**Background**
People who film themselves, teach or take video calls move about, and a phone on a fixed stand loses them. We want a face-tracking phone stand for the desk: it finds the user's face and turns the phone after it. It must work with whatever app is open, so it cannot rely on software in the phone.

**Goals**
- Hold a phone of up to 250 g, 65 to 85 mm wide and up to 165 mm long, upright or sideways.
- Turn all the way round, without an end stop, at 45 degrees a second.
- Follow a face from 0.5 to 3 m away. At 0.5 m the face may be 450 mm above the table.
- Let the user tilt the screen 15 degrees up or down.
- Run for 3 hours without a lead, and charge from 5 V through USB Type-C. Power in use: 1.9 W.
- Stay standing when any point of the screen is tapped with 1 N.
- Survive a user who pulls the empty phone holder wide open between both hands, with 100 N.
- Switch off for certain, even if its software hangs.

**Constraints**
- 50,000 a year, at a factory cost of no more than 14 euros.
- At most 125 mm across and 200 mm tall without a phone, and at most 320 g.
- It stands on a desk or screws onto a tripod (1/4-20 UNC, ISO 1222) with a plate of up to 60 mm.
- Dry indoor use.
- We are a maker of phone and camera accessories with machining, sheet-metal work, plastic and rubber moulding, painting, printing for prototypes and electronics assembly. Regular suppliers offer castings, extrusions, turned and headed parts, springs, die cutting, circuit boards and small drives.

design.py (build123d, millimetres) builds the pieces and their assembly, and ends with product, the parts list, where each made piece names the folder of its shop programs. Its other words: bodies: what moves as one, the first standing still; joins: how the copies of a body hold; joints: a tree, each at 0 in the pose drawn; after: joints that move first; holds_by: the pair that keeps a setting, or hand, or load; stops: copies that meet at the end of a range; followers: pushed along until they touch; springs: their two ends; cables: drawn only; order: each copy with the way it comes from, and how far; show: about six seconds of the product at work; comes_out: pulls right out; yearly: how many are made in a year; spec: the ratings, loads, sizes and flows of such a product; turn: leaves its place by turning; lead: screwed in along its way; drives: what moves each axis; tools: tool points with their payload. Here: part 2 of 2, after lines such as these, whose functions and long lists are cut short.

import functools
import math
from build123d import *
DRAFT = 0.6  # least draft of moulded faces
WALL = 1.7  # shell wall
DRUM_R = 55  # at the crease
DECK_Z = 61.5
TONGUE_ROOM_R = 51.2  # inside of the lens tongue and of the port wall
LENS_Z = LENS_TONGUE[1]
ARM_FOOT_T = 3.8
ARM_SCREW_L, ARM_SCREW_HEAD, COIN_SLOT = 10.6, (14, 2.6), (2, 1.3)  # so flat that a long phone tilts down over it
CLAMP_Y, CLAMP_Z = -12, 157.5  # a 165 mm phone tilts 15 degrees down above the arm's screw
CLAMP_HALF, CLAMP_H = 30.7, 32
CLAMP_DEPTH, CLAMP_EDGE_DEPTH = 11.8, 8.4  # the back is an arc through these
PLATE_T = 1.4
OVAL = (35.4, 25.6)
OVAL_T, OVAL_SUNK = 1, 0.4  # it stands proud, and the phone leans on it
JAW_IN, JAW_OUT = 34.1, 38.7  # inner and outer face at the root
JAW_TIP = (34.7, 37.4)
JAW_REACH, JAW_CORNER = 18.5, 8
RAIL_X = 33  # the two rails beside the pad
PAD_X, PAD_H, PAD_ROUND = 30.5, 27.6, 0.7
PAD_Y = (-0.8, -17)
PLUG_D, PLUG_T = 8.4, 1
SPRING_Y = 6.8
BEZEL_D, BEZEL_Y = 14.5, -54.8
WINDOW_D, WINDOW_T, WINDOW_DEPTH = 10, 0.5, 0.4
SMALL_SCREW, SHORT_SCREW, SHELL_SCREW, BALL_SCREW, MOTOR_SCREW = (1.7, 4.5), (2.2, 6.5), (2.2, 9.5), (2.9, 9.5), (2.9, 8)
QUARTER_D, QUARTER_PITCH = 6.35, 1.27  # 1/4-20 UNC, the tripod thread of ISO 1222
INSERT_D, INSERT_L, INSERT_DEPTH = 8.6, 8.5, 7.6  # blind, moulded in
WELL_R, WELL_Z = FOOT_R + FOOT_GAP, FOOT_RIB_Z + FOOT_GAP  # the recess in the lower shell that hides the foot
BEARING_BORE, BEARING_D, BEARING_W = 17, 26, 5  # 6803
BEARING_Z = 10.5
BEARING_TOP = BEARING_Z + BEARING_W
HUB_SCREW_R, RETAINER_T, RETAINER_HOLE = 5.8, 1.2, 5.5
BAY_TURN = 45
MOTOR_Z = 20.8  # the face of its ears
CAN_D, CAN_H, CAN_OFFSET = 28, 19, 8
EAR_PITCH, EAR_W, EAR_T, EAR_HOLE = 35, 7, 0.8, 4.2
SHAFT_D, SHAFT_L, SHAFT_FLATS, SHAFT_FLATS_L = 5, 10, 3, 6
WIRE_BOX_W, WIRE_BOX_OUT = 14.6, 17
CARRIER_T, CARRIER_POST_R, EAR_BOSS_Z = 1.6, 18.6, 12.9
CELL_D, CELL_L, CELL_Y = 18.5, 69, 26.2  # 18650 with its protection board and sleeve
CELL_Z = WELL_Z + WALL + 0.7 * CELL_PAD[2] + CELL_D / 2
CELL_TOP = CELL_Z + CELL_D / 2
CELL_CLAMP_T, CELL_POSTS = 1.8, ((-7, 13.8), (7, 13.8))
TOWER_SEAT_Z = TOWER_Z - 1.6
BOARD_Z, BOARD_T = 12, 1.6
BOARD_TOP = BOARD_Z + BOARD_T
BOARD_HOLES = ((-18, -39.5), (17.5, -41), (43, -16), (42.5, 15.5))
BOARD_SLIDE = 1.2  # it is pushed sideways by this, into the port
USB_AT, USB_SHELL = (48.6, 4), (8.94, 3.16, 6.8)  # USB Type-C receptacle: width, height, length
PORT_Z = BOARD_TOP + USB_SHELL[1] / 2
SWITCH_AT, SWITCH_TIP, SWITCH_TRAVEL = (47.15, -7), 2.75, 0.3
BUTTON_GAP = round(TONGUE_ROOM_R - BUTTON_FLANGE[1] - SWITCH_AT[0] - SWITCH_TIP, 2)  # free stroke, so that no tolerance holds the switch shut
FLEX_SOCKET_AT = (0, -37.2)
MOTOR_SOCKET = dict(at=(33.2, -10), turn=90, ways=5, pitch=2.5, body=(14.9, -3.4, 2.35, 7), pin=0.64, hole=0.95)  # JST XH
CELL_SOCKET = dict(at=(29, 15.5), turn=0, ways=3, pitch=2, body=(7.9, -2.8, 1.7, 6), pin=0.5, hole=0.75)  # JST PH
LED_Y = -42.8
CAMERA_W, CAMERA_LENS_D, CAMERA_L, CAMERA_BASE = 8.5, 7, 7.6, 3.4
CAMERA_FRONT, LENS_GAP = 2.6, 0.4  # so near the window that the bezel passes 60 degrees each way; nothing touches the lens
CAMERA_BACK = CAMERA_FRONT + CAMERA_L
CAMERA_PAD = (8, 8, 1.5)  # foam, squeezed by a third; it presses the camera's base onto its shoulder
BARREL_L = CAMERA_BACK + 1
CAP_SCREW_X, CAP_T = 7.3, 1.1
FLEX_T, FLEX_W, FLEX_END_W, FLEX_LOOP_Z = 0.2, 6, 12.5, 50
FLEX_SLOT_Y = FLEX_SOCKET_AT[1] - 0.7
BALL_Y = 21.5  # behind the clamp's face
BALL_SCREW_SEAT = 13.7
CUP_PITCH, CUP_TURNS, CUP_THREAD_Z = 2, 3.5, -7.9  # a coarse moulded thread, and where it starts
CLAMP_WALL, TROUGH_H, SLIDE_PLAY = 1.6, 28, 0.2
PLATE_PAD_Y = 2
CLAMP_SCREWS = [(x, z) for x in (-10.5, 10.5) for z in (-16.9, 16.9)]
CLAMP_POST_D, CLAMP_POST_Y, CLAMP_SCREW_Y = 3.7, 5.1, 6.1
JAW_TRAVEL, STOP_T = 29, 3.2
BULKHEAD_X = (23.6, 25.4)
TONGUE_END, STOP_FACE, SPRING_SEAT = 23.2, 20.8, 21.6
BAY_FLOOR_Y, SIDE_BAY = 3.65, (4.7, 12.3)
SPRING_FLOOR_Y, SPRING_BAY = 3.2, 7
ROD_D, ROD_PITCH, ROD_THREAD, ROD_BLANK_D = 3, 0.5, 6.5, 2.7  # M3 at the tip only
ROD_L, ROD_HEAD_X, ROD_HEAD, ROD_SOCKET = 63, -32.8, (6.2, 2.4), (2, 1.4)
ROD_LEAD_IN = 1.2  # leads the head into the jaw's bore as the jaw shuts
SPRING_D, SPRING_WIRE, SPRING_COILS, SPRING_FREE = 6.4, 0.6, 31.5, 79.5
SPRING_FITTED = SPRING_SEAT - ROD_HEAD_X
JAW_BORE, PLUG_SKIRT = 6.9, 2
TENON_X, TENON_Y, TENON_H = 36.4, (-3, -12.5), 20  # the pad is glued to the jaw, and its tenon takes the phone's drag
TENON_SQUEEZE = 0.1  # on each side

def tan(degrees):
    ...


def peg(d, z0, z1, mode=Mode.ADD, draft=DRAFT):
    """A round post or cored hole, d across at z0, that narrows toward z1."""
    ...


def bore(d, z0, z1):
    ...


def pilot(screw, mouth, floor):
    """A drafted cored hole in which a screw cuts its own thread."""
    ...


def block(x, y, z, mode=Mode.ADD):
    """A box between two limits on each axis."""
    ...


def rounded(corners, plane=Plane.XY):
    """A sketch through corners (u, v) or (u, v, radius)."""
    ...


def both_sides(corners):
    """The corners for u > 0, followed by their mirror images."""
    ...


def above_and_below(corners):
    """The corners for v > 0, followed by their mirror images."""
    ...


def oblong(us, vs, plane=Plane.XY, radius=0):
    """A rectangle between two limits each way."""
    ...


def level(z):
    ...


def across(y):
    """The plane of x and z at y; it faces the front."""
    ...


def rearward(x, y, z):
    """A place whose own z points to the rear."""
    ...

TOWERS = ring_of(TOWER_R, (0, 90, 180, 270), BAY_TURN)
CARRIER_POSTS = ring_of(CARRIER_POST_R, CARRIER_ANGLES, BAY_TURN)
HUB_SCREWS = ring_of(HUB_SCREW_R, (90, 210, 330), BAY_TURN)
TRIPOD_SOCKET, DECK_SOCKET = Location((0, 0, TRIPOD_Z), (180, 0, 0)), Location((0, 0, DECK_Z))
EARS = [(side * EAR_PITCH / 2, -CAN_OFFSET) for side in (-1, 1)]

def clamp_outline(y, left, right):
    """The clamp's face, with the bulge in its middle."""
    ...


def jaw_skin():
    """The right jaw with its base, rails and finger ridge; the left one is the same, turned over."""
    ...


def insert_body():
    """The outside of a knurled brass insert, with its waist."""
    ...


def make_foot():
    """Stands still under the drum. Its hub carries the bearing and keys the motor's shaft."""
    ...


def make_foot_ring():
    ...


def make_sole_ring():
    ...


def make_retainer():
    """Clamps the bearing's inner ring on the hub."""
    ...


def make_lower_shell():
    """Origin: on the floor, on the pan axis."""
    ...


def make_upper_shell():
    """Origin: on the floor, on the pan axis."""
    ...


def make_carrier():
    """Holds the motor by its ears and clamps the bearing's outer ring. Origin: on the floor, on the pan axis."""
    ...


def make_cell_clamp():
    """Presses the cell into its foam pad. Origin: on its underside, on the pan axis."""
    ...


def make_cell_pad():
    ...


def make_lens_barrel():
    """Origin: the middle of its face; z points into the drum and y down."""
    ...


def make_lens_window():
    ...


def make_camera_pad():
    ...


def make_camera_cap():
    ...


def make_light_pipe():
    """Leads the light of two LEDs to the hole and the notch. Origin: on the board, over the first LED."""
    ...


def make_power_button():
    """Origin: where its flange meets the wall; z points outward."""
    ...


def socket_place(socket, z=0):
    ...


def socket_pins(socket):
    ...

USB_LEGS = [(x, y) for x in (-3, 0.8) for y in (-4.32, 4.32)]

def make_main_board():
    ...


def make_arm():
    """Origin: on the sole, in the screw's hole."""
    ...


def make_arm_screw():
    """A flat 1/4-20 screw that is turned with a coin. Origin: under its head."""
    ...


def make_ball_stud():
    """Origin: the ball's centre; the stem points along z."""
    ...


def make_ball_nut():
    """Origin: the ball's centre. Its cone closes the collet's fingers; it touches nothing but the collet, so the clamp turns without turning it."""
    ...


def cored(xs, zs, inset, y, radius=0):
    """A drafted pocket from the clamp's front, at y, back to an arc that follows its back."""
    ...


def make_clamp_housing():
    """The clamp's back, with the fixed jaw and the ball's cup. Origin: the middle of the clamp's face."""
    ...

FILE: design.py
def make_face_plate():
    """Origin: the middle of its face."""
    half = CLAMP_HALF - 0.15
    with BuildPart() as plate:
        extrude(clamp_outline(0, -half, half), amount=-PLATE_T)
        fillet(plate.edges().group_by(Axis.Y)[0], 0.5)
        block((-half, BULKHEAD_X[0] - 0.2), (PLATE_T, PLATE_PAD_Y), (0.15 - TROUGH_H / 2, TROUGH_H / 2 - 0.15))  # the tongue slides on this
        extrude(oblong((BULKHEAD_X[0] + 0.1, BULKHEAD_X[1] - 0.2), (-1.5, 1.5), across(PLATE_T)), amount=PLATE_T - SPRING_Y + 1.6, taper=1)  # shuts the rod's slot
        with Locations(*[rearward(x, 0, z) for x, z in CLAMP_SCREWS]):
            peg(CLAMP_POST_D, PLATE_T, CLAMP_POST_Y)
            pilot(SMALL_SCREW, CLAMP_POST_Y, CLAMP_SCREW_Y - SMALL_SCREW[1] - 0.6)
        with BuildSketch(across(0)):
            SlotOverall(OVAL[0] + 0.5, OVAL[1] + 0.5)
        extrude(amount=-OVAL_SUNK, mode=Mode.SUBTRACT)
    return plate.part


def make_oval_pad():
    with BuildPart() as pad:
        with BuildSketch():
            SlotOverall(*OVAL)
        extrude(amount=OVAL_T)
    return pad.part


def make_sliding_jaw():
    """The left jaw on its tongue, as it stands when shut. Origin: the middle of the clamp's face."""
    half = TROUGH_H / 2 - SLIDE_PLAY
    rear = CLAMP_DEPTH - CLAMP_WALL
    with BuildPart() as jaw:
        add(jaw_skin().rotate(Axis.Y, 180))
        add(cored((-CLAMP_HALF - 1, TONGUE_END), (-half, half), CLAMP_WALL + SLIDE_PLAY, PLATE_PAD_Y + 0.15))
        lean = (rear - SPRING_Y) * tan(DRAFT)
        side_bays = [(bay, STOP_FACE, BAY_FLOOR_Y) for bay in (SIDE_BAY, (-SIDE_BAY[1], -SIDE_BAY[0]))]
        for bay, end, floor in (((-SPRING_BAY / 2, SPRING_BAY / 2), SPRING_SEAT, SPRING_FLOOR_Y), *side_bays):
            extrude(oblong((-CLAMP_HALF + 0.1, end + lean), bay, across(rear)), amount=rear - floor, taper=DRAFT, mode=Mode.SUBTRACT)
        with Locations(Location((0, SPRING_Y, 0), (0, 90, 0))):
            bore(PLUG_D + 0.3, -JAW_OUT - 1, -JAW_OUT + PLUG_T + 0.05)
            bore(JAW_BORE, -JAW_OUT, -CLAMP_HALF + 0.3)
            bore(ROD_D + 0.4, SPRING_SEAT - 1, TONGUE_END)
    return jaw.part


def make_jaw_pad():
    """The right pad, in the clamp's frame; the left one is the same, turned over."""
    rear, front = PAD_Y
    seat_lean = (JAW_TIP[0] - JAW_IN) / (JAW_REACH + 1)
    with BuildPart() as pad:
        extrude(rounded(above_and_below([(rear, PAD_H / 2, 1.5), (front, PAD_H / 2, 6)]), Plane.YZ.offset(PAD_X)), amount=5)
        plan = [(PAD_X + 0.5, rear + 0.1), (PAD_X, front + 3.5, 6), (PAD_X + 0.9, front - 0.1),
                (JAW_IN - (front - 0.1) * seat_lean, front - 0.1), (JAW_IN - (rear + 0.1) * seat_lean, rear + 0.1)]
        extrude(rounded(plan), amount=PAD_H, both=True, mode=Mode.INTERSECT)  # the front is bevelled to lead the phone in
        grip = pad.faces().filter_by_position(Axis.X, 0, PAD_X + 1).edges()
        fillet(grip.filter_by(lambda edge: grip.count(edge) == 1), PAD_ROUND)  # round the gripping face
        tenon = oblong((TENON_Y[0] + TENON_SQUEEZE, TENON_Y[1] - TENON_SQUEEZE), (-TENON_H / 2 - TENON_SQUEEZE, TENON_H / 2 + TENON_SQUEEZE), Plane.YZ.offset(RAIL_X), 1.7)
        extrude(tenon, amount=TENON_X - RAIL_X - 0.1)
        chamfer(pad.edges().group_by(Axis.X)[-1], 0.5)
    return pad.part


def make_jaw_plug():
    """Shuts the hole through which spring and rod go in. Origin: under its head."""
    with BuildPart() as plug:
        peg(PLUG_D, 0, PLUG_T, draft=0)
        fillet(plug.edges().sort_by(Axis.Z)[-1], 0.3)
        peg(JAW_BORE - 0.2, -PLUG_SKIRT, 0, draft=0)
        chamfer(plug.edges().sort_by(Axis.Z)[0], 0.3)
        peg(JAW_BORE - 2.2, -PLUG_SKIRT, -0.2, Mode.SUBTRACT, 1)
    return plug.part


def make_jaw_spring():
    with BuildPart() as spring:
        peg(SPRING_D, 0, SPRING_FITTED, draft=0)
        bore(SPRING_D - 2 * SPRING_WIRE, 0, SPRING_FITTED)
    return spring.part


def make_spring_rod():
    """Guides the spring, which bears under its head. Origin: under the head."""
    with BuildPart() as rod:
        peg(ROD_D, -ROD_L, ROD_THREAD - ROD_L, draft=0)
        chamfer(rod.edges().sort_by(Axis.Z)[0], 0.3)
        peg(ROD_BLANK_D, ROD_THREAD - ROD_L, 0, draft=0)
        peg(ROD_HEAD[0], 0, ROD_HEAD[1], draft=0)
        chamfer(rod.edges().sort_by(Axis.Z)[-1], ROD_LEAD_IN)
        with BuildSketch(level(ROD_HEAD[1])):
            RegularPolygon(ROD_SOCKET[0] / 2, 6, major_radius=False)
        extrude(amount=-ROD_SOCKET[1], mode=Mode.SUBTRACT)
    return rod.part


# Bought parts


def cross_recess(d, top):
    for turn in (0, 90):
        slot = rounded(both_sides([(0.55 * d, top), (0.1 * d, top - 0.55 * d)]), Plane.XZ)
        extrude(Rot(0, 0, turn) * slot, amount=0.11 * d, both=True, mode=Mode.SUBTRACT)


@functools.cache
def make_tapping_screw(d, length):
    with BuildPart() as screw:
        revolve(rounded([(0, -length), (0.1 * d, -length), (d / 2, 0.8 * d - length), (d / 2, 0), (0.95 * d, 0), (0.95 * d, 0.83 * d, 0.35 * d), (0, 0.83 * d)], Plane.XZ), Axis.Z)
        cross_recess(d, 0.83 * d)
    return screw.part


def make_rod_nut():
    with BuildPart() as nut:
        with BuildSketch():
            RegularPolygon(2.75, 6, major_radius=False)
        extrude(amount=2.4)
        peg(5.2, 2.4, 4, draft=12)
        bore(ROD_D, 0, 4)
    return nut.part


def make_insert():
    with BuildPart() as insert:
        add(insert_body())
        bore(QUARTER_D, -INSERT_DEPTH, 0)
    return insert.part


def make_bearing_ring(inside, outside):
    with BuildPart() as ring:
        peg(outside, 0, BEARING_W, draft=0)
        bore(inside, 0, BEARING_W)
        chamfer(ring.edges().filter_by(GeomType.CIRCLE), 0.15)
    return ring.part


def make_motor():
    """Origin: on the face of the ears, on the shaft, which points along z."""
    with BuildPart() as motor:
        with Locations((0, -CAN_OFFSET)):
            peg(CAN_D, -CAN_H, 0, draft=0)
        fillet(motor.edges().group_by(Axis.Z)[0], 0.8)
        with BuildSketch(level(-EAR_T)):
            with Locations((0, -CAN_OFFSET)):
                SlotOverall(EAR_PITCH + EAR_W, EAR_W)
        extrude(amount=EAR_T)
        peg(9, 0, 1.5, draft=0)
        with Locations(*EARS):
            bore(EAR_HOLE, -EAR_T, 0)
        bore(SHAFT_D + 0.1, -6, 6)
        with Locations((0, -CAN_OFFSET, -CAN_H)), PolarLocations(7.5, 8):  # the stator's claws are punched from the can's end
            Box(4, 2.2, 1.2, mode=Mode.SUBTRACT)
    return motor.part


def make_motor_cover():
    with BuildPart() as cover:
        extrude(oblong((-WIRE_BOX_W / 2, WIRE_BOX_W / 2), (-CAN_OFFSET - WIRE_BOX_OUT, -CAN_OFFSET), level(1 - CAN_H), 1), amount=CAN_H - 2.5)
        with Locations((0, -CAN_OFFSET)):
            bore(CAN_D, -CAN_H, 0)
    return cover.part


def make_motor_shaft():
    with BuildPart() as shaft:
        peg(SHAFT_D, -5.5, SHAFT_L, draft=0)
        for side in (-1, 1):
            block((-SHAFT_D, SHAFT_D), (side * SHAFT_FLATS / 2, side * SHAFT_D), (SHAFT_L - SHAFT_FLATS_L, SHAFT_L), Mode.SUBTRACT)
    return shaft.part


def make_cell():
    with BuildPart() as cell:
        Cylinder(CELL_D / 2, CELL_L)
        fillet(cell.edges().filter_by(GeomType.CIRCLE), 0.8)
    return cell.part


def make_camera():
    """In the lens barrel's frame."""
    with BuildPart() as camera:
        peg(CAMERA_LENS_D, CAMERA_FRONT, CAMERA_BACK - CAMERA_BASE, draft=0)
        block((-CAMERA_W / 2, CAMERA_W / 2), (-CAMERA_W / 2, CAMERA_W / 2), (CAMERA_BACK - CAMERA_BASE, CAMERA_BACK))
        peg(3.8, CAMERA_FRONT, CAMERA_FRONT + 0.6, Mode.SUBTRACT, 50)
    return camera.part


def make_camera_flex():
    """The camera's own 24-way flex, as it lies: its loop lets the stiffened end be lifted out of the socket. Origin on the floor, on the pan axis."""
    y0, z0 = BEZEL_Y + CAMERA_BACK - 0.3, LENS_Z + CAMERA_W / 2
    end = BOARD_TOP + 2
    with BuildPart() as flex:
        with BuildSketch(Plane.YZ):
            with BuildLine():
                FilletPolyline((y0, z0), (y0, FLEX_LOOP_Z), (FLEX_SLOT_Y, FLEX_LOOP_Z), (FLEX_SLOT_Y, end), radius=(FLEX_SLOT_Y - y0) / 2 - 0.2)
            trace(line_width=FLEX_T)
        extrude(amount=FLEX_W / 2, both=True)
        block((-FLEX_END_W / 2, FLEX_END_W / 2), (FLEX_SLOT_Y - 0.15, FLEX_SLOT_Y + 0.15), (end, end + 8))
    return flex.part


def make_flex_socket():
    slot = FLEX_SLOT_Y - FLEX_SOCKET_AT[1]
    with BuildPart() as socket:
        block((-7.65, 7.65), (-2.9, 1.4), (0, 5))
        block((-FLEX_END_W / 2 - 0.05, FLEX_END_W / 2 + 0.05), (slot - 0.15, slot + 0.15), (2, 5), Mode.SUBTRACT)
        extrude(oblong((-FLEX_END_W / 2 - 0.65, FLEX_END_W / 2 + 0.65), (slot - 0.75, slot + 0.75), level(5)), amount=-0.7, taper=42, mode=Mode.SUBTRACT)
    return socket.part


def make_socket(socket):
    """A shrouded header with two key slots."""
    width, front, rear, height = socket["body"]
    pin = socket["pin"] / 2
    with BuildPart() as header:
        block((-width / 2, width / 2), (front, rear), (0, height))
        block((0.8 - width / 2, width / 2 - 0.8), (front + 0.7, rear - 0.7), (1.8, height), Mode.SUBTRACT)
        for x, _ in (socket_pins(socket)[0], socket_pins(socket)[-1]):
            block((x - 0.6, x + 0.6), (rear - 1, rear), (2.6, height), Mode.SUBTRACT)
        with Locations(*socket_pins(socket)):
            block((-pin, pin), (-pin, pin), (-3.2, height - 1))
    return header.part


def make_plug(socket):
    width, front, rear, height = socket["body"]
    pin = socket["pin"] / 2 - 0.02  # its contacts grip the pins
    with BuildPart() as plug:
        block((0.8 - width / 2, width / 2 - 0.8), (front + 0.7, rear - 0.7), (1.8, height + 2.5))
        block((-width / 2, width / 2), (front + 0.7, rear - 0.7), (height + 1.5, height + 2.5))
        for x, _ in (socket_pins(socket)[0], socket_pins(socket)[-1]):
            block((x - 0.5, x + 0.5), (rear - 1, rear - 0.1), (2.8, height + 2.5))
        with Locations(*socket_pins(socket)):
            block((-pin, pin), (-pin, pin), (1.8, height - 0.5), Mode.SUBTRACT)
    return plug.part


def make_usb_socket():
    """Its mouth faces +x."""
    width, height, length = USB_SHELL
    with BuildPart() as socket:
        with BuildSketch(Plane.YZ.offset(-length / 2)):
            with Locations((0, height / 2)):
                RectangleRounded(width, height, 1.3)
        extrude(amount=length)
        with BuildSketch(Plane.YZ.offset(length / 2)):
            with Locations((0, height / 2)):
                RectangleRounded(8.34, 2.56, 1)
                Rectangle(6.7, 0.7, mode=Mode.SUBTRACT)
        extrude(amount=-6.2, mode=Mode.SUBTRACT)
        with Locations(*USB_LEGS):
            block((-0.4, 0.4), (-0.14, 0.14), (-1, height / 2))
    return socket.part


def make_switch_body():
    with BuildPart() as body:
        block((-1.75, 1.75), (-2.35, 2.35), (0, 1.65))
        block((1 - SWITCH_TRAVEL, 1.75), (-1.35, 1.35), (0.3, 1.35), Mode.SUBTRACT)
    return body.part


def make_switch_plunger():
    with BuildPart() as plunger:
        block((1, SWITCH_TIP), (-1.3, 1.3), (0.35, 1.3))
    return plunger.part


HOME = Location()
BAY = Rot(0, 0, BAY_TURN)
MOTOR = BAY * Location((0, 0, MOTOR_Z), (0, 180, 0))
BARREL = rearward(0, BEZEL_Y, LENS_Z)
ARM_SCREW = Location((0, 0, DECK_Z + ARM_FOOT_T))
CLAMP = Location((0, CLAMP_Y, CLAMP_Z))
BALL = CLAMP * rearward(0, BALL_Y, 0)
ROD = CLAMP * Location((0, SPRING_Y, 0), (0, 90, 0))
OVER = Rot(180, 0, 0)

if __name__ == "__main__":
    insert, pad = make_insert(), make_jaw_pad()
    assembly = Compound(children=[
        HOME * make_foot(),  # Foot-1
        HOME * make_foot_ring(),  # Foot ring-1
        HOME * make_sole_ring(),  # Sole ring-1
        TRIPOD_SOCKET * insert,  # Brass insert-1
        Location((0, 0, BEARING_Z)) * make_bearing_ring(BEARING_BORE, 19.9),  # Bearing inner ring-1
        Location((0, 0, BEARING_Z)) * make_bearing_ring(20.3, BEARING_D),  # Bearing outer ring-1
        Location((0, 0, BEARING_TOP)) * make_retainer(),  # Bearing retainer-1
        *[Location((x, y, BEARING_TOP + RETAINER_T)) * make_tapping_screw(*SHORT_SCREW) for x, y in HUB_SCREWS],  # Hub screw
        HOME * make_lower_shell(),  # Lower shell-1
        Location((TONGUE_ROOM_R, SWITCH_AT[1], PORT_Z), (0, 90, 0)) * make_power_button(),  # Power button-1
        Location((0, 0, BOARD_Z)) * make_main_board(),  # Main board-1
        *[Location((x, y, BOARD_TOP)) * make_tapping_screw(*SHORT_SCREW) for x, y in BOARD_HOLES],  # Board screw
        Location((*USB_AT, BOARD_TOP)) * make_usb_socket(),  # USB socket-1
        Location((*SWITCH_AT, BOARD_TOP)) * make_switch_body(),  # Power switch-1
        Location((*SWITCH_AT, BOARD_TOP)) * make_switch_plunger(),  # Switch plunger-1
        Location((*FLEX_SOCKET_AT, BOARD_TOP)) * make_flex_socket(),  # Camera socket-1
        socket_place(MOTOR_SOCKET, BOARD_TOP) * make_socket(MOTOR_SOCKET),  # Motor socket-1
        socket_place(MOTOR_SOCKET, BOARD_TOP) * make_plug(MOTOR_SOCKET),  # Motor plug-1
        socket_place(CELL_SOCKET, BOARD_TOP) * make_socket(CELL_SOCKET),  # Cell socket-1
        socket_place(CELL_SOCKET, BOARD_TOP) * make_plug(CELL_SOCKET),  # Cell plug-1
        Location((0, LED_Y, BOARD_TOP)) * make_light_pipe(),  # Light pipe-1
        BAY * Location((0, CELL_Y, WELL_Z + WALL)) * make_cell_pad(),  # Cell pad-1
        BAY * Location((0, CELL_Y, CELL_Z), (0, 90, 0)) * make_cell(),  # Cell-1
        BAY * make_carrier(),  # Motor carrier-1
        *[Location((x, y, BEARING_TOP + CARRIER_T)) * make_tapping_screw(*SHORT_SCREW) for x, y in CARRIER_POSTS],  # Carrier screw
        BAY * Location((0, 0, CELL_TOP)) * make_cell_clamp(),  # Cell clamp-1
        *[BAY * Location((x, y, CELL_TOP + CELL_CLAMP_T)) * make_tapping_screw(*SHORT_SCREW) for x, y in CELL_POSTS],  # Cell screw
        MOTOR * make_motor(),  # Pan motor-1
        MOTOR * make_motor_cover(),  # Pan motor cover-1
        MOTOR * make_motor_shaft(),  # Pan motor shaft-1
        *[BAY * Location((x, y, MOTOR_Z + EAR_T)) * make_tapping_screw(*MOTOR_SCREW) for x, y in EARS],  # Motor screw
        BARREL * make_lens_barrel(),  # Lens barrel-1
        BARREL * Location((0, 0, WINDOW_DEPTH)) * make_lens_window(),  # Lens window-1
        BARREL * make_camera(),  # Camera-1
        HOME * make_camera_flex(),  # Camera flex-1
        BARREL * Location((0, 0, BARREL_L - CAMERA_PAD[2])) * make_camera_pad(),  # Camera pad-1
        BARREL * Location((0, 0, BARREL_L)) * make_camera_cap(),  # Camera cap-1
        *[BARREL * Location((x, 0, BARREL_L + CAP_T)) * make_tapping_screw(*SMALL_SCREW) for x in (-CAP_SCREW_X, CAP_SCREW_X)],  # Camera screw
        HOME * make_upper_shell(),  # Upper shell-1
        DECK_SOCKET * insert,  # Brass insert-2
        *[Location((x, y, TOWER_SEAT_Z)) * OVER * make_tapping_screw(*SHELL_SCREW) for x, y in TOWERS],  # Shell screw
        Location((0, 0, DECK_Z)) * make_arm(),  # Arm-1
        ARM_SCREW * make_arm_screw(),  # Arm screw-1
        BALL * make_ball_stud(),  # Ball stud-1
        BALL * Location((0, 0, BALL_SCREW_SEAT)) * make_tapping_screw(*BALL_SCREW),  # Stud screw-1
        BALL * make_ball_nut(),  # Ball nut-1
        CLAMP * make_clamp_housing(),  # Clamp housing-1
        CLAMP * make_face_plate(),  # Face plate-1
        CLAMP * rearward(0, OVAL_SUNK - OVAL_T, 0) * make_oval_pad(),  # Oval pad-1
        *[CLAMP * rearward(x, CLAMP_SCREW_Y, z) * make_tapping_screw(*SMALL_SCREW) for x, z in CLAMP_SCREWS],  # Clamp screw
        CLAMP * make_sliding_jaw(),  # Sliding jaw-1
        CLAMP * pad,  # Jaw pad-1
        CLAMP * Rot(0, 180, 0) * pad,  # Jaw pad-2
        ROD * Location((0, 0, ROD_HEAD_X)) * make_jaw_spring(),  # Jaw spring-1
        ROD * Location((0, 0, ROD_HEAD_X)) * OVER * make_spring_rod(),  # Spring rod-1
        ROD * Location((0, 0, BULKHEAD_X[1]), (0, 0, 90)) * make_rod_nut(),  # Rod nut-1
        ROD * Location((0, 0, PLUG_T + 0.05 - JAW_OUT)) * OVER * make_jaw_plug(),  # Jaw plug-1
    ])


def copies(name, count):
    return [f"{name}-{k + 1}" for k in range(count)]


def made(folder, material, finish, **more):
    return {"folder": folder, "material": material, "finish": finish, **more}


def bought(name, material, finish, grams, **more):
    return {"bought": name, "material": material, "finish": finish, "grams": grams, **more}


def tapping(size):
    return {"bought": "TAPPING {}x{}".format(*size)}


def thread(male, d, pitch, start, end):
    return [{"male": male, "d": d, "pitch": pitch, "from": start, "to": end}]


def put(names, way, travel):
    return {"put": [names] if isinstance(names, str) else names, "from": way, "travel": travel}


def moulded_over(name, insert, moulding):
    # the plastic is shot round its insert in the mould, and is not put on it
    return {"group": name, "steps": [put(insert, UP, 10), put(moulding, UP, 60)]}


def point(place, *at):
    return [round(v, 2) for v in (place * Location(at)).position]


def lead(colour, *stations):
    return {"d": 1, "finish": f"{colour} plastic", "through": [["drum", at, way] for at, way in stations]}


def motor_lead(k, colour):
    pin = socket_pins(MOTOR_SOCKET)[k]
    plug = point(socket_place(MOTOR_SOCKET, BOARD_TOP), *pin, MOTOR_SOCKET["body"][3] + 2.5)
    start = point(BAY, 2 * k - 4, -CAN_OFFSET - WIRE_BOX_OUT, MOTOR_Z + CAN_H - 4)
    return lead(colour, (start, point(BAY, 0, -1, 0)), ([plug[0] - 5, (start[1] + plug[1]) / 2 - 3, start[2] - 1], [1, 0.6, -0.4]), (plug, DOWN))


def cell_lead(k, colour):
    pin = socket_pins(CELL_SOCKET)[k]
    plug = point(socket_place(CELL_SOCKET, BOARD_TOP), *pin, CELL_SOCKET["body"][3] + 2.5)
    start = point(BAY, CELL_L / 2, CELL_Y - 2 * k, CELL_Z + 3)
    return lead(colour, (start, point(BAY, 1, 0, 0)), ([start[0] + 7, start[1] - 1, 25], [0.5, -0.7, 0.7]), ([plug[0] - 6, plug[1] + 7, 30], [0.6, -0.8, 0]), (plug, DOWN))


UP, DOWN, FRONT, REAR, LEFT = [0, 0, 1], [0, 0, -1], [0, -1, 0], [0, 1, 0], [-1, 0, 0]
GREY, BLACK = "#73767d paint", "#1c1c1e plastic"
STEPPER = "small geared stepper 5 V, 1:64, can 28 mm, shaft 5 mm"
CAMERA = "camera module OV2640, 2 MP, 120 degree lens, 3.3 V 0.15 W, with 24-way flex"
SWITCH = "tactile switch 4.7 x 3.5, side push, surface mount, 3.5 N"
BALL_AT = point(BALL, 0, 0, 0)

product = {
    "name": "Face-tracking phone stand",
    "yearly": 50000,
    "pieces": {
        "Foot": made("foot", "ABS", BLACK),
        "Foot ring": made("foot_ring", "galvanised steel DX51D", "zinc steel"),
        "Sole ring": made("sole_ring", "rubber EPDM", "black rubber"),
        "Bearing retainer": made("bearing_retainer", "galvanised steel DX51D", "zinc steel"),
        "Lower shell": made("lower_shell", "ABS", GREY),
        "Upper shell": made("upper_shell", "ABS", GREY),
        "Motor carrier": made("motor_carrier", "ABS", BLACK),
        "Cell clamp": made("cell_clamp", "ABS", BLACK),
        "Cell pad": made("cell_pad", "foam", "black foam"),
        "Main board": made("main_board", "FR4", "green plastic"),
        "Light pipe": made("light_pipe", "PC", "clear"),
        "Power button": made("power_button", "ABS", BLACK),
        "Lens barrel": made("lens_barrel", "ABS", BLACK),
        "Lens window": made("lens_window", "PC", "clear"),
        "Camera pad": made("camera_pad", "foam", "black foam"),
        "Camera cap": made("camera_cap", "ABS", BLACK),
        "Arm": made("arm", "ABS", GREY),
        "Arm screw": made("arm_screw", "cold-heading steel C10C", "zinc steel", threads=thread(True, QUARTER_D, QUARTER_PITCH, [0, 0, -ARM_SCREW_L], [0, 0, -1])),
        "Ball stud": made("ball_stud", "PA6-GF30", BLACK),
        "Ball nut": made("ball_nut", "PC-ABS", BLACK),
        "Clamp housing": made("clamp_housing", "PC-ABS", BLACK),
        "Face plate": made("face_plate", "PC-ABS", BLACK),
        "Oval pad": made("oval_pad", "rubber EPDM", "#1e1e21 rubber"),
        "Sliding jaw": made("sliding_jaw", "PC-ABS", BLACK),
        "Jaw pad": made("jaw_pad", "rubber EPDM", "#a9a9ad rubber"),
        "Jaw plug": made("jaw_plug", "PC-ABS", BLACK),
        "Jaw spring": made("jaw_spring", "spring steel", "blackened steel"),
        "Spring rod": made("spring_rod", "cold-heading steel C10C", "zinc steel", threads=thread(True, ROD_D, ROD_PITCH, [0, 0, -ROD_L], [0, 0, ROD_THREAD - ROD_L])),
        "Brass insert": bought("knurled brass mould-in insert 1/4-20 UNC, blind, 8.6 x 8.5", "brass", "brass", 1.6, threads=thread(False, QUARTER_D, QUARTER_PITCH, [0, 0, 0], [0, 0, -INSERT_DEPTH])),
        "Bearing inner ring": {"bought": "BEARING 6803"},
        "Bearing outer ring": {"bought": "BEARING 6803"},
        "Pan motor": bought(STEPPER, "zinc steel", "zinc steel", 34),
        "Pan motor cover": bought(STEPPER, "abs", "white plastic", 1),
        "Pan motor shaft": bought(STEPPER, "brass", "brass", 2),
        "Cell": bought("lithium-ion cell pack 18650, 3.7 V 1.8 Ah, with protection board, NTC thermistor and three leads", "steel", "#1f5fd0 plastic", 41),
        "Camera": bought(CAMERA, "PC", "black plastic", 1),
        "Camera flex": bought(CAMERA, "polyimide", "#d98a1c plastic", 0.1, flexible=True),
        "Camera socket": bought("FPC socket, 24 ways, 0.5 mm, upright, Molex 502231-2400", "PA6", "#e6dfc8 plastic", 0.5),
        "USB socket": bought("USB Type-C socket, 6 ways, 5 V 3 A, GCT USB4125", "stainless steel", "steel", 0.7),
        "Power switch": bought(SWITCH, "PA6", "white plastic", 0.1),
        "Switch plunger": bought(SWITCH, "PA6", "black plastic", 0.01),
        "Motor socket": bought("socket JST B5B-XH-A, 5 ways, 3 A", "PA6", "white plastic", 0.6),
        "Motor plug": bought("plug JST XHP-5, 5 ways, 3 A", "PA6", "white plastic", 0.5),
        "Cell socket": bought("socket JST B3B-PH-K, 3 ways, 2 A", "PA6", "white plastic", 0.2),
        "Cell plug": bought("plug JST PHR-3, 3 ways, 2 A", "PA6", "white plastic", 0.2),
        "Hub screw": tapping(SHORT_SCREW),
        "Board screw": tapping(SHORT_SCREW),
        "Carrier screw": tapping(SHORT_SCREW),
        "Cell screw": tapping(SHORT_SCREW),
        "Motor screw": tapping(MOTOR_SCREW),
        "Camera screw": tapping(SMALL_SCREW),
        "Shell screw": tapping(SHELL_SCREW),
        "Stud screw": tapping(BALL_SCREW),
        "Clamp screw": tapping(SMALL_SCREW),
        "Rod nut": {"bought": f"ISO10511 M{ROD_D}"},
    },

    "bodies": {
        "foot": ["Foot-1", "Foot ring-1", "Sole ring-1", "Brass insert-1", "Bearing inner ring-1", "Bearing retainer-1", *copies("Hub screw", 3), "Pan motor shaft-1"],
        "drum": ["Lower shell-1", "Upper shell-1", "Brass insert-2", *copies("Shell screw", 4), "Bearing outer ring-1", "Motor carrier-1", *copies("Carrier screw", 3),
                 "Pan motor-1", "Pan motor cover-1", *copies("Motor screw", 2), "Cell-1", "Cell pad-1", "Cell clamp-1", *copies("Cell screw", 2),
                 "Main board-1", *copies("Board screw", 4), "USB socket-1", "Power switch-1",
                 "Camera socket-1", "Motor socket-1", "Motor plug-1", "Cell socket-1", "Cell plug-1", "Light pipe-1", "Lens barrel-1", "Lens window-1", "Camera-1", "Camera flex-1",
                 "Camera pad-1", "Camera cap-1", *copies("Camera screw", 2)],
        "button": ["Power button-1"],
        "plunger": ["Switch plunger-1"],
        "screw": ["Arm screw-1"],
        "arm": ["Arm-1", "Ball stud-1", "Stud screw-1"],
        "nut": ["Ball nut-1"],
        "clamp": ["Clamp housing-1", "Face plate-1", "Oval pad-1", *copies("Clamp screw", 4), "Jaw pad-1", "Spring rod-1", "Rod nut-1", "Jaw spring-1"],
        "jaw": ["Sliding jaw-1", "Jaw pad-2", "Jaw plug-1"],
    },
    "joins": [
        ["Foot ring-1", "Foot-1", "glue"],
        ["Sole ring-1", "Foot ring-1", "glue"],
        ["Foot-1", "Brass insert-1", "overmould"],
        ["Upper shell-1", "Brass insert-2", "overmould"],
        ["Bearing inner ring-1", "Foot-1", "press"],
        ["Bearing outer ring-1", "Lower shell-1", "press"],
        ["Pan motor shaft-1", "Foot-1", "press"],
        ["Cell pad-1", "Lower shell-1", "glue"],
        ["Camera pad-1", "Camera cap-1", "glue"],
        *[[f"{part}-1", "Main board-1", "solder"] for part in ("USB socket", "Power switch", "Camera socket", "Motor socket", "Cell socket")],
        # the plugs hold by their sprung contacts and friction locks, and pull out by hand
        ["Motor plug-1", "Motor socket-1", "press"],
        ["Cell plug-1", "Cell socket-1", "press"],
        ["Camera-1", "Camera flex-1", "solder"],  # as bought
        ["Light pipe-1", "Main board-1", "glue"],
        ["Lens window-1", "Lens barrel-1", "glue"],
        ["Oval pad-1", "Face plate-1", "glue"],
        ["Jaw pad-1", "Clamp housing-1", "glue"],
        ["Jaw pad-2", "Sliding jaw-1", "glue"],
        ["Jaw plug-1", "Sliding jaw-1", "glue"],
    ],
    "joints": [
        {"name": "pan", "type": "hinge", "on": "foot", "moves": "drum", "at": [0, 0, BEARING_Z + BEARING_W / 2], "axis": UP},
        {"name": "button", "type": "slide", "on": "drum", "moves": "button", "at": [TONGUE_ROOM_R, SWITCH_AT[1], PORT_Z], "axis": LEFT, "range": [0, BUTTON_GAP + SWITCH_TRAVEL]},
        {"name": "switch", "type": "slide", "on": "drum", "moves": "plunger", "at": [*SWITCH_AT, BOARD_TOP + 0.8], "axis": LEFT, "range": [0, SWITCH_TRAVEL]},
        {"name": "screw", "type": "screw", "on": "drum", "moves": "screw", "at": [0, 0, DECK_Z], "axis": UP, "pitch": QUARTER_PITCH, "range": [0, 2160], "comes_out": True},
        {"name": "swing", "type": "hinge", "on": "drum", "moves": "arm", "at": [0, 0, DECK_Z + ARM_FOOT_T / 2], "axis": UP, "after": {"screw": 90}, "holds_by": ["Arm screw-1", "Arm-1"]},
        {"name": "ball", "type": "ball", "on": "arm", "moves": "clamp", "at": BALL_AT, "axis": FRONT, "range": {"tilt": [-20, 20], "lean": [-20, 20], "turn": [-180, 180]},
         "holds_by": ["Clamp housing-1", "Ball stud-1"]},
        {"name": "nut", "type": "screw", "on": "clamp", "moves": "nut", "at": BALL_AT, "axis": REAR, "pitch": CUP_PITCH, "range": [0, 720], "comes_out": True},
        {"name": "jaw", "type": "slide", "on": "clamp", "moves": "jaw", "at": point(ROD, 0, 0, 0), "axis": LEFT, "range": [0, JAW_TRAVEL]},
    ],
    "stops": [
        {"joint": "jaw", "at": 0, "between": ["Sliding jaw-1", "Clamp housing-1"]},
        {"joint": "jaw", "at": JAW_TRAVEL, "between": ["Sliding jaw-1", "Clamp housing-1"]},
        {"joint": "button", "at": 0, "between": ["Power button-1", "Lower shell-1"]},
        {"joint": "switch", "at": SWITCH_TRAVEL, "between": ["Switch plunger-1", "Power switch-1"]},
    ],
    "followers": [{"joint": "switch", "between": ["Switch plunger-1", "Power button-1"], "toward": -1}],  # pushed out by the switch's own dome
    "springs": [{"copy": "Jaw spring-1", "from": ["clamp", point(ROD, 0, 0, ROD_HEAD_X)], "to": ["jaw", point(ROD, 0, 0, SPRING_SEAT)]}],
    # Through its own 64:1 train the motor gives 0.034 N m from rest, and 0.018 N m at 45 degrees a second (512 half steps). Drum and phone ask 0.006 N m to get there in 0.3 s;
    # over as long a stop, the drag of the bearing's seals and grease keeps the gears on one flank.
    "drives": [{"joint": "pan", "by": ["Pan motor-1", "Pan motor shaft-1"], "rated": 0.018, "peak": 0.034, "speed": 45, "brake": False}],
    "tools": [{"on": "Face plate-1", "at": point(CLAMP, 0, -5, 0), "payload_kg": 0.25}],
    # Rails: VBUS 5 V 1 A from the USB socket J1, through fuse F1; VBAT 3.7 V 1 A from the cell at J2, through fuse F2, charged by U1 at 0.25 A; VSYS, from VBUS or else VBAT;
    #   VMOT, from VSYS through switch Q6; +5V 0.3 A from VMOT by the step-up converter U2, for the motor;
    #   +3V3 0.5 A from U3, for processor and flash; +2V8 and +1V2 0.1 A from U4 and U5, for the camera.
    # Pan motor, 0.2 A: transistors Q2 to Q5, socket J3, five leads. Cell and its thermistor: J2, three leads. Camera: processor U6, socket J4, its own flex.
    # Power and stop button: SW1 toggles the latch U8, which opens Q6 and shuts U3 down whatever the processor does; off, the cell gives 20 uA. There is no brake, encoder or fan.
    "cables": [
        *[motor_lead(k, colour) for k, colour in enumerate(("blue", "#f08cb4", "yellow", "#f07818", "red"))],
        *[cell_lead(k, colour) for k, colour in enumerate(("red", "yellow", "black"))],
    ],
    "order": [
        moulded_over("foot", "Brass insert-1", "Foot-1"),
        put("@foot", UP, 20),
        put("Foot ring-1", DOWN, 5),
        put("Sole ring-1", DOWN, 5),
        put("Lower shell-1", UP, 20),
        put(["Bearing inner ring-1", "Bearing outer ring-1"], UP, 45),
        put("Bearing retainer-1", UP, 40),
        put(copies("Hub screw", 3), UP, 45),
        put("Motor carrier-1", UP, 40),
        put(copies("Carrier screw", 3), UP, 45),
        put(["Pan motor-1", "Pan motor cover-1", "Pan motor shaft-1"], UP, 45),
        put(copies("Motor screw", 2), UP, 45),
        {"put": ["Power button-1"], "path": [[-5, 0, 0], [0, 0, 45]]},
        {"group": "board", "steps": [
            put("Main board-1", UP, 10),
            put(["USB socket-1", "Camera socket-1", "Motor socket-1", "Cell socket-1"], UP, 12),
            put(["Power switch-1", "Switch plunger-1"], UP, 12),
            put("Light pipe-1", UP, 25),
        ]},
        {"put": ["@board"], "path": [[-BOARD_SLIDE, 0, 0], [0, 0, 50]]},
        put(copies("Board screw", 4), UP, 50),
        put("Cell pad-1", UP, 45),
        put("Cell-1", UP, 45),
        put("Cell clamp-1", UP, 40),
        put(copies("Cell screw", 2), UP, 40),
        {"group": "camera", "steps": [
            put("Lens barrel-1", UP, 10),
            put("Lens window-1", FRONT, 5),
            put("Camera-1", REAR, 15),
            {"group": "cap", "steps": [put("Camera cap-1", UP, 10), put("Camera pad-1", FRONT, 5)]},
            put("@cap", REAR, 15),
            put(copies("Camera screw", 2), REAR, 15),
        ]},
        put("@camera", UP, 40),
        put("Camera flex-1", UP, 40),  # it hangs on the camera: its free end is bent over into the open socket, and the latch is pushed down
        put(["Motor plug-1", "Cell plug-1"], UP, 40),
        moulded_over("lid", "Brass insert-2", "Upper shell-1"),
        put("@lid", UP, 45),
        put(copies("Shell screw", 4), DOWN, 60),
        {"group": "post", "steps": [
            put("Ball stud-1", UP, 10),
            put("Ball nut-1", REAR, 25),
            put("Arm-1", REAR, 45),
            put("Stud screw-1", REAR, 15),
        ]},
        put("@post", UP, 20),
        {"put": ["Arm screw-1"], "path": [[0, 0, 16], [0, -40, 0]]},
        {"group": "holder", "steps": [
            put("Clamp housing-1", UP, 10),
            put("Rod nut-1", FRONT, 30),
            put("Sliding jaw-1", FRONT, 35),
            put("Face plate-1", FRONT, 30),
            put(copies("Clamp screw", 4), REAR, 20),
            put("Jaw spring-1", LEFT, 65),
            put("Spring rod-1", LEFT, 75),
            put("Jaw plug-1", LEFT, 10),
            put("Oval pad-1", FRONT, 25),
            {"put": ["Jaw pad-1"], "path": [[-4, 0, 0], [0, -25, 0]]},
            {"put": ["Jaw pad-2"], "path": [[4, 0, 0], [0, -25, 0]]},
        ]},
        {**put("@holder", FRONT, 14), "lead": CUP_PITCH, "at": BALL_AT},  # the collet snaps over the ball, and the nut is run onto it
    ],
    "show": [
        {"move": {"jaw": JAW_TRAVEL}, "seconds": 0.5},
        {"move": {"jaw": 12}, "seconds": 0.3},
        {"move": {"ball.turn": 90, "ball.tilt": 10}, "seconds": 0.7},
        {"move": {"button": BUTTON_GAP + SWITCH_TRAVEL}, "seconds": 0.1},
        {"move": {"button": 0}, "light": True, "seconds": 0.1},
        {"move": {"pan": -50}, "seconds": 1.8},
        {"move": {"pan": 90}, "seconds": 3.4, "steady": True},
    ],
    "spec": {
        "size": [2 * DRUM_R, 2 * DRUM_R, 177.5], "grams": 283, "volts": 5, "watts": 1.9, "run_hours": 3,
        "mates": [["Brass insert-1", "1/4-20"], ["Brass insert-2", "1/4-20"]],
        "loads": [{"on": "Face plate-1", "newtons": 2.5, "way": DOWN, "at": point(CLAMP, 0, -5, 0)},  # the phone
                  {"joint": "jaw", "newtons": 100}],  # a hand that pulls the jaw against its stops
    },
}
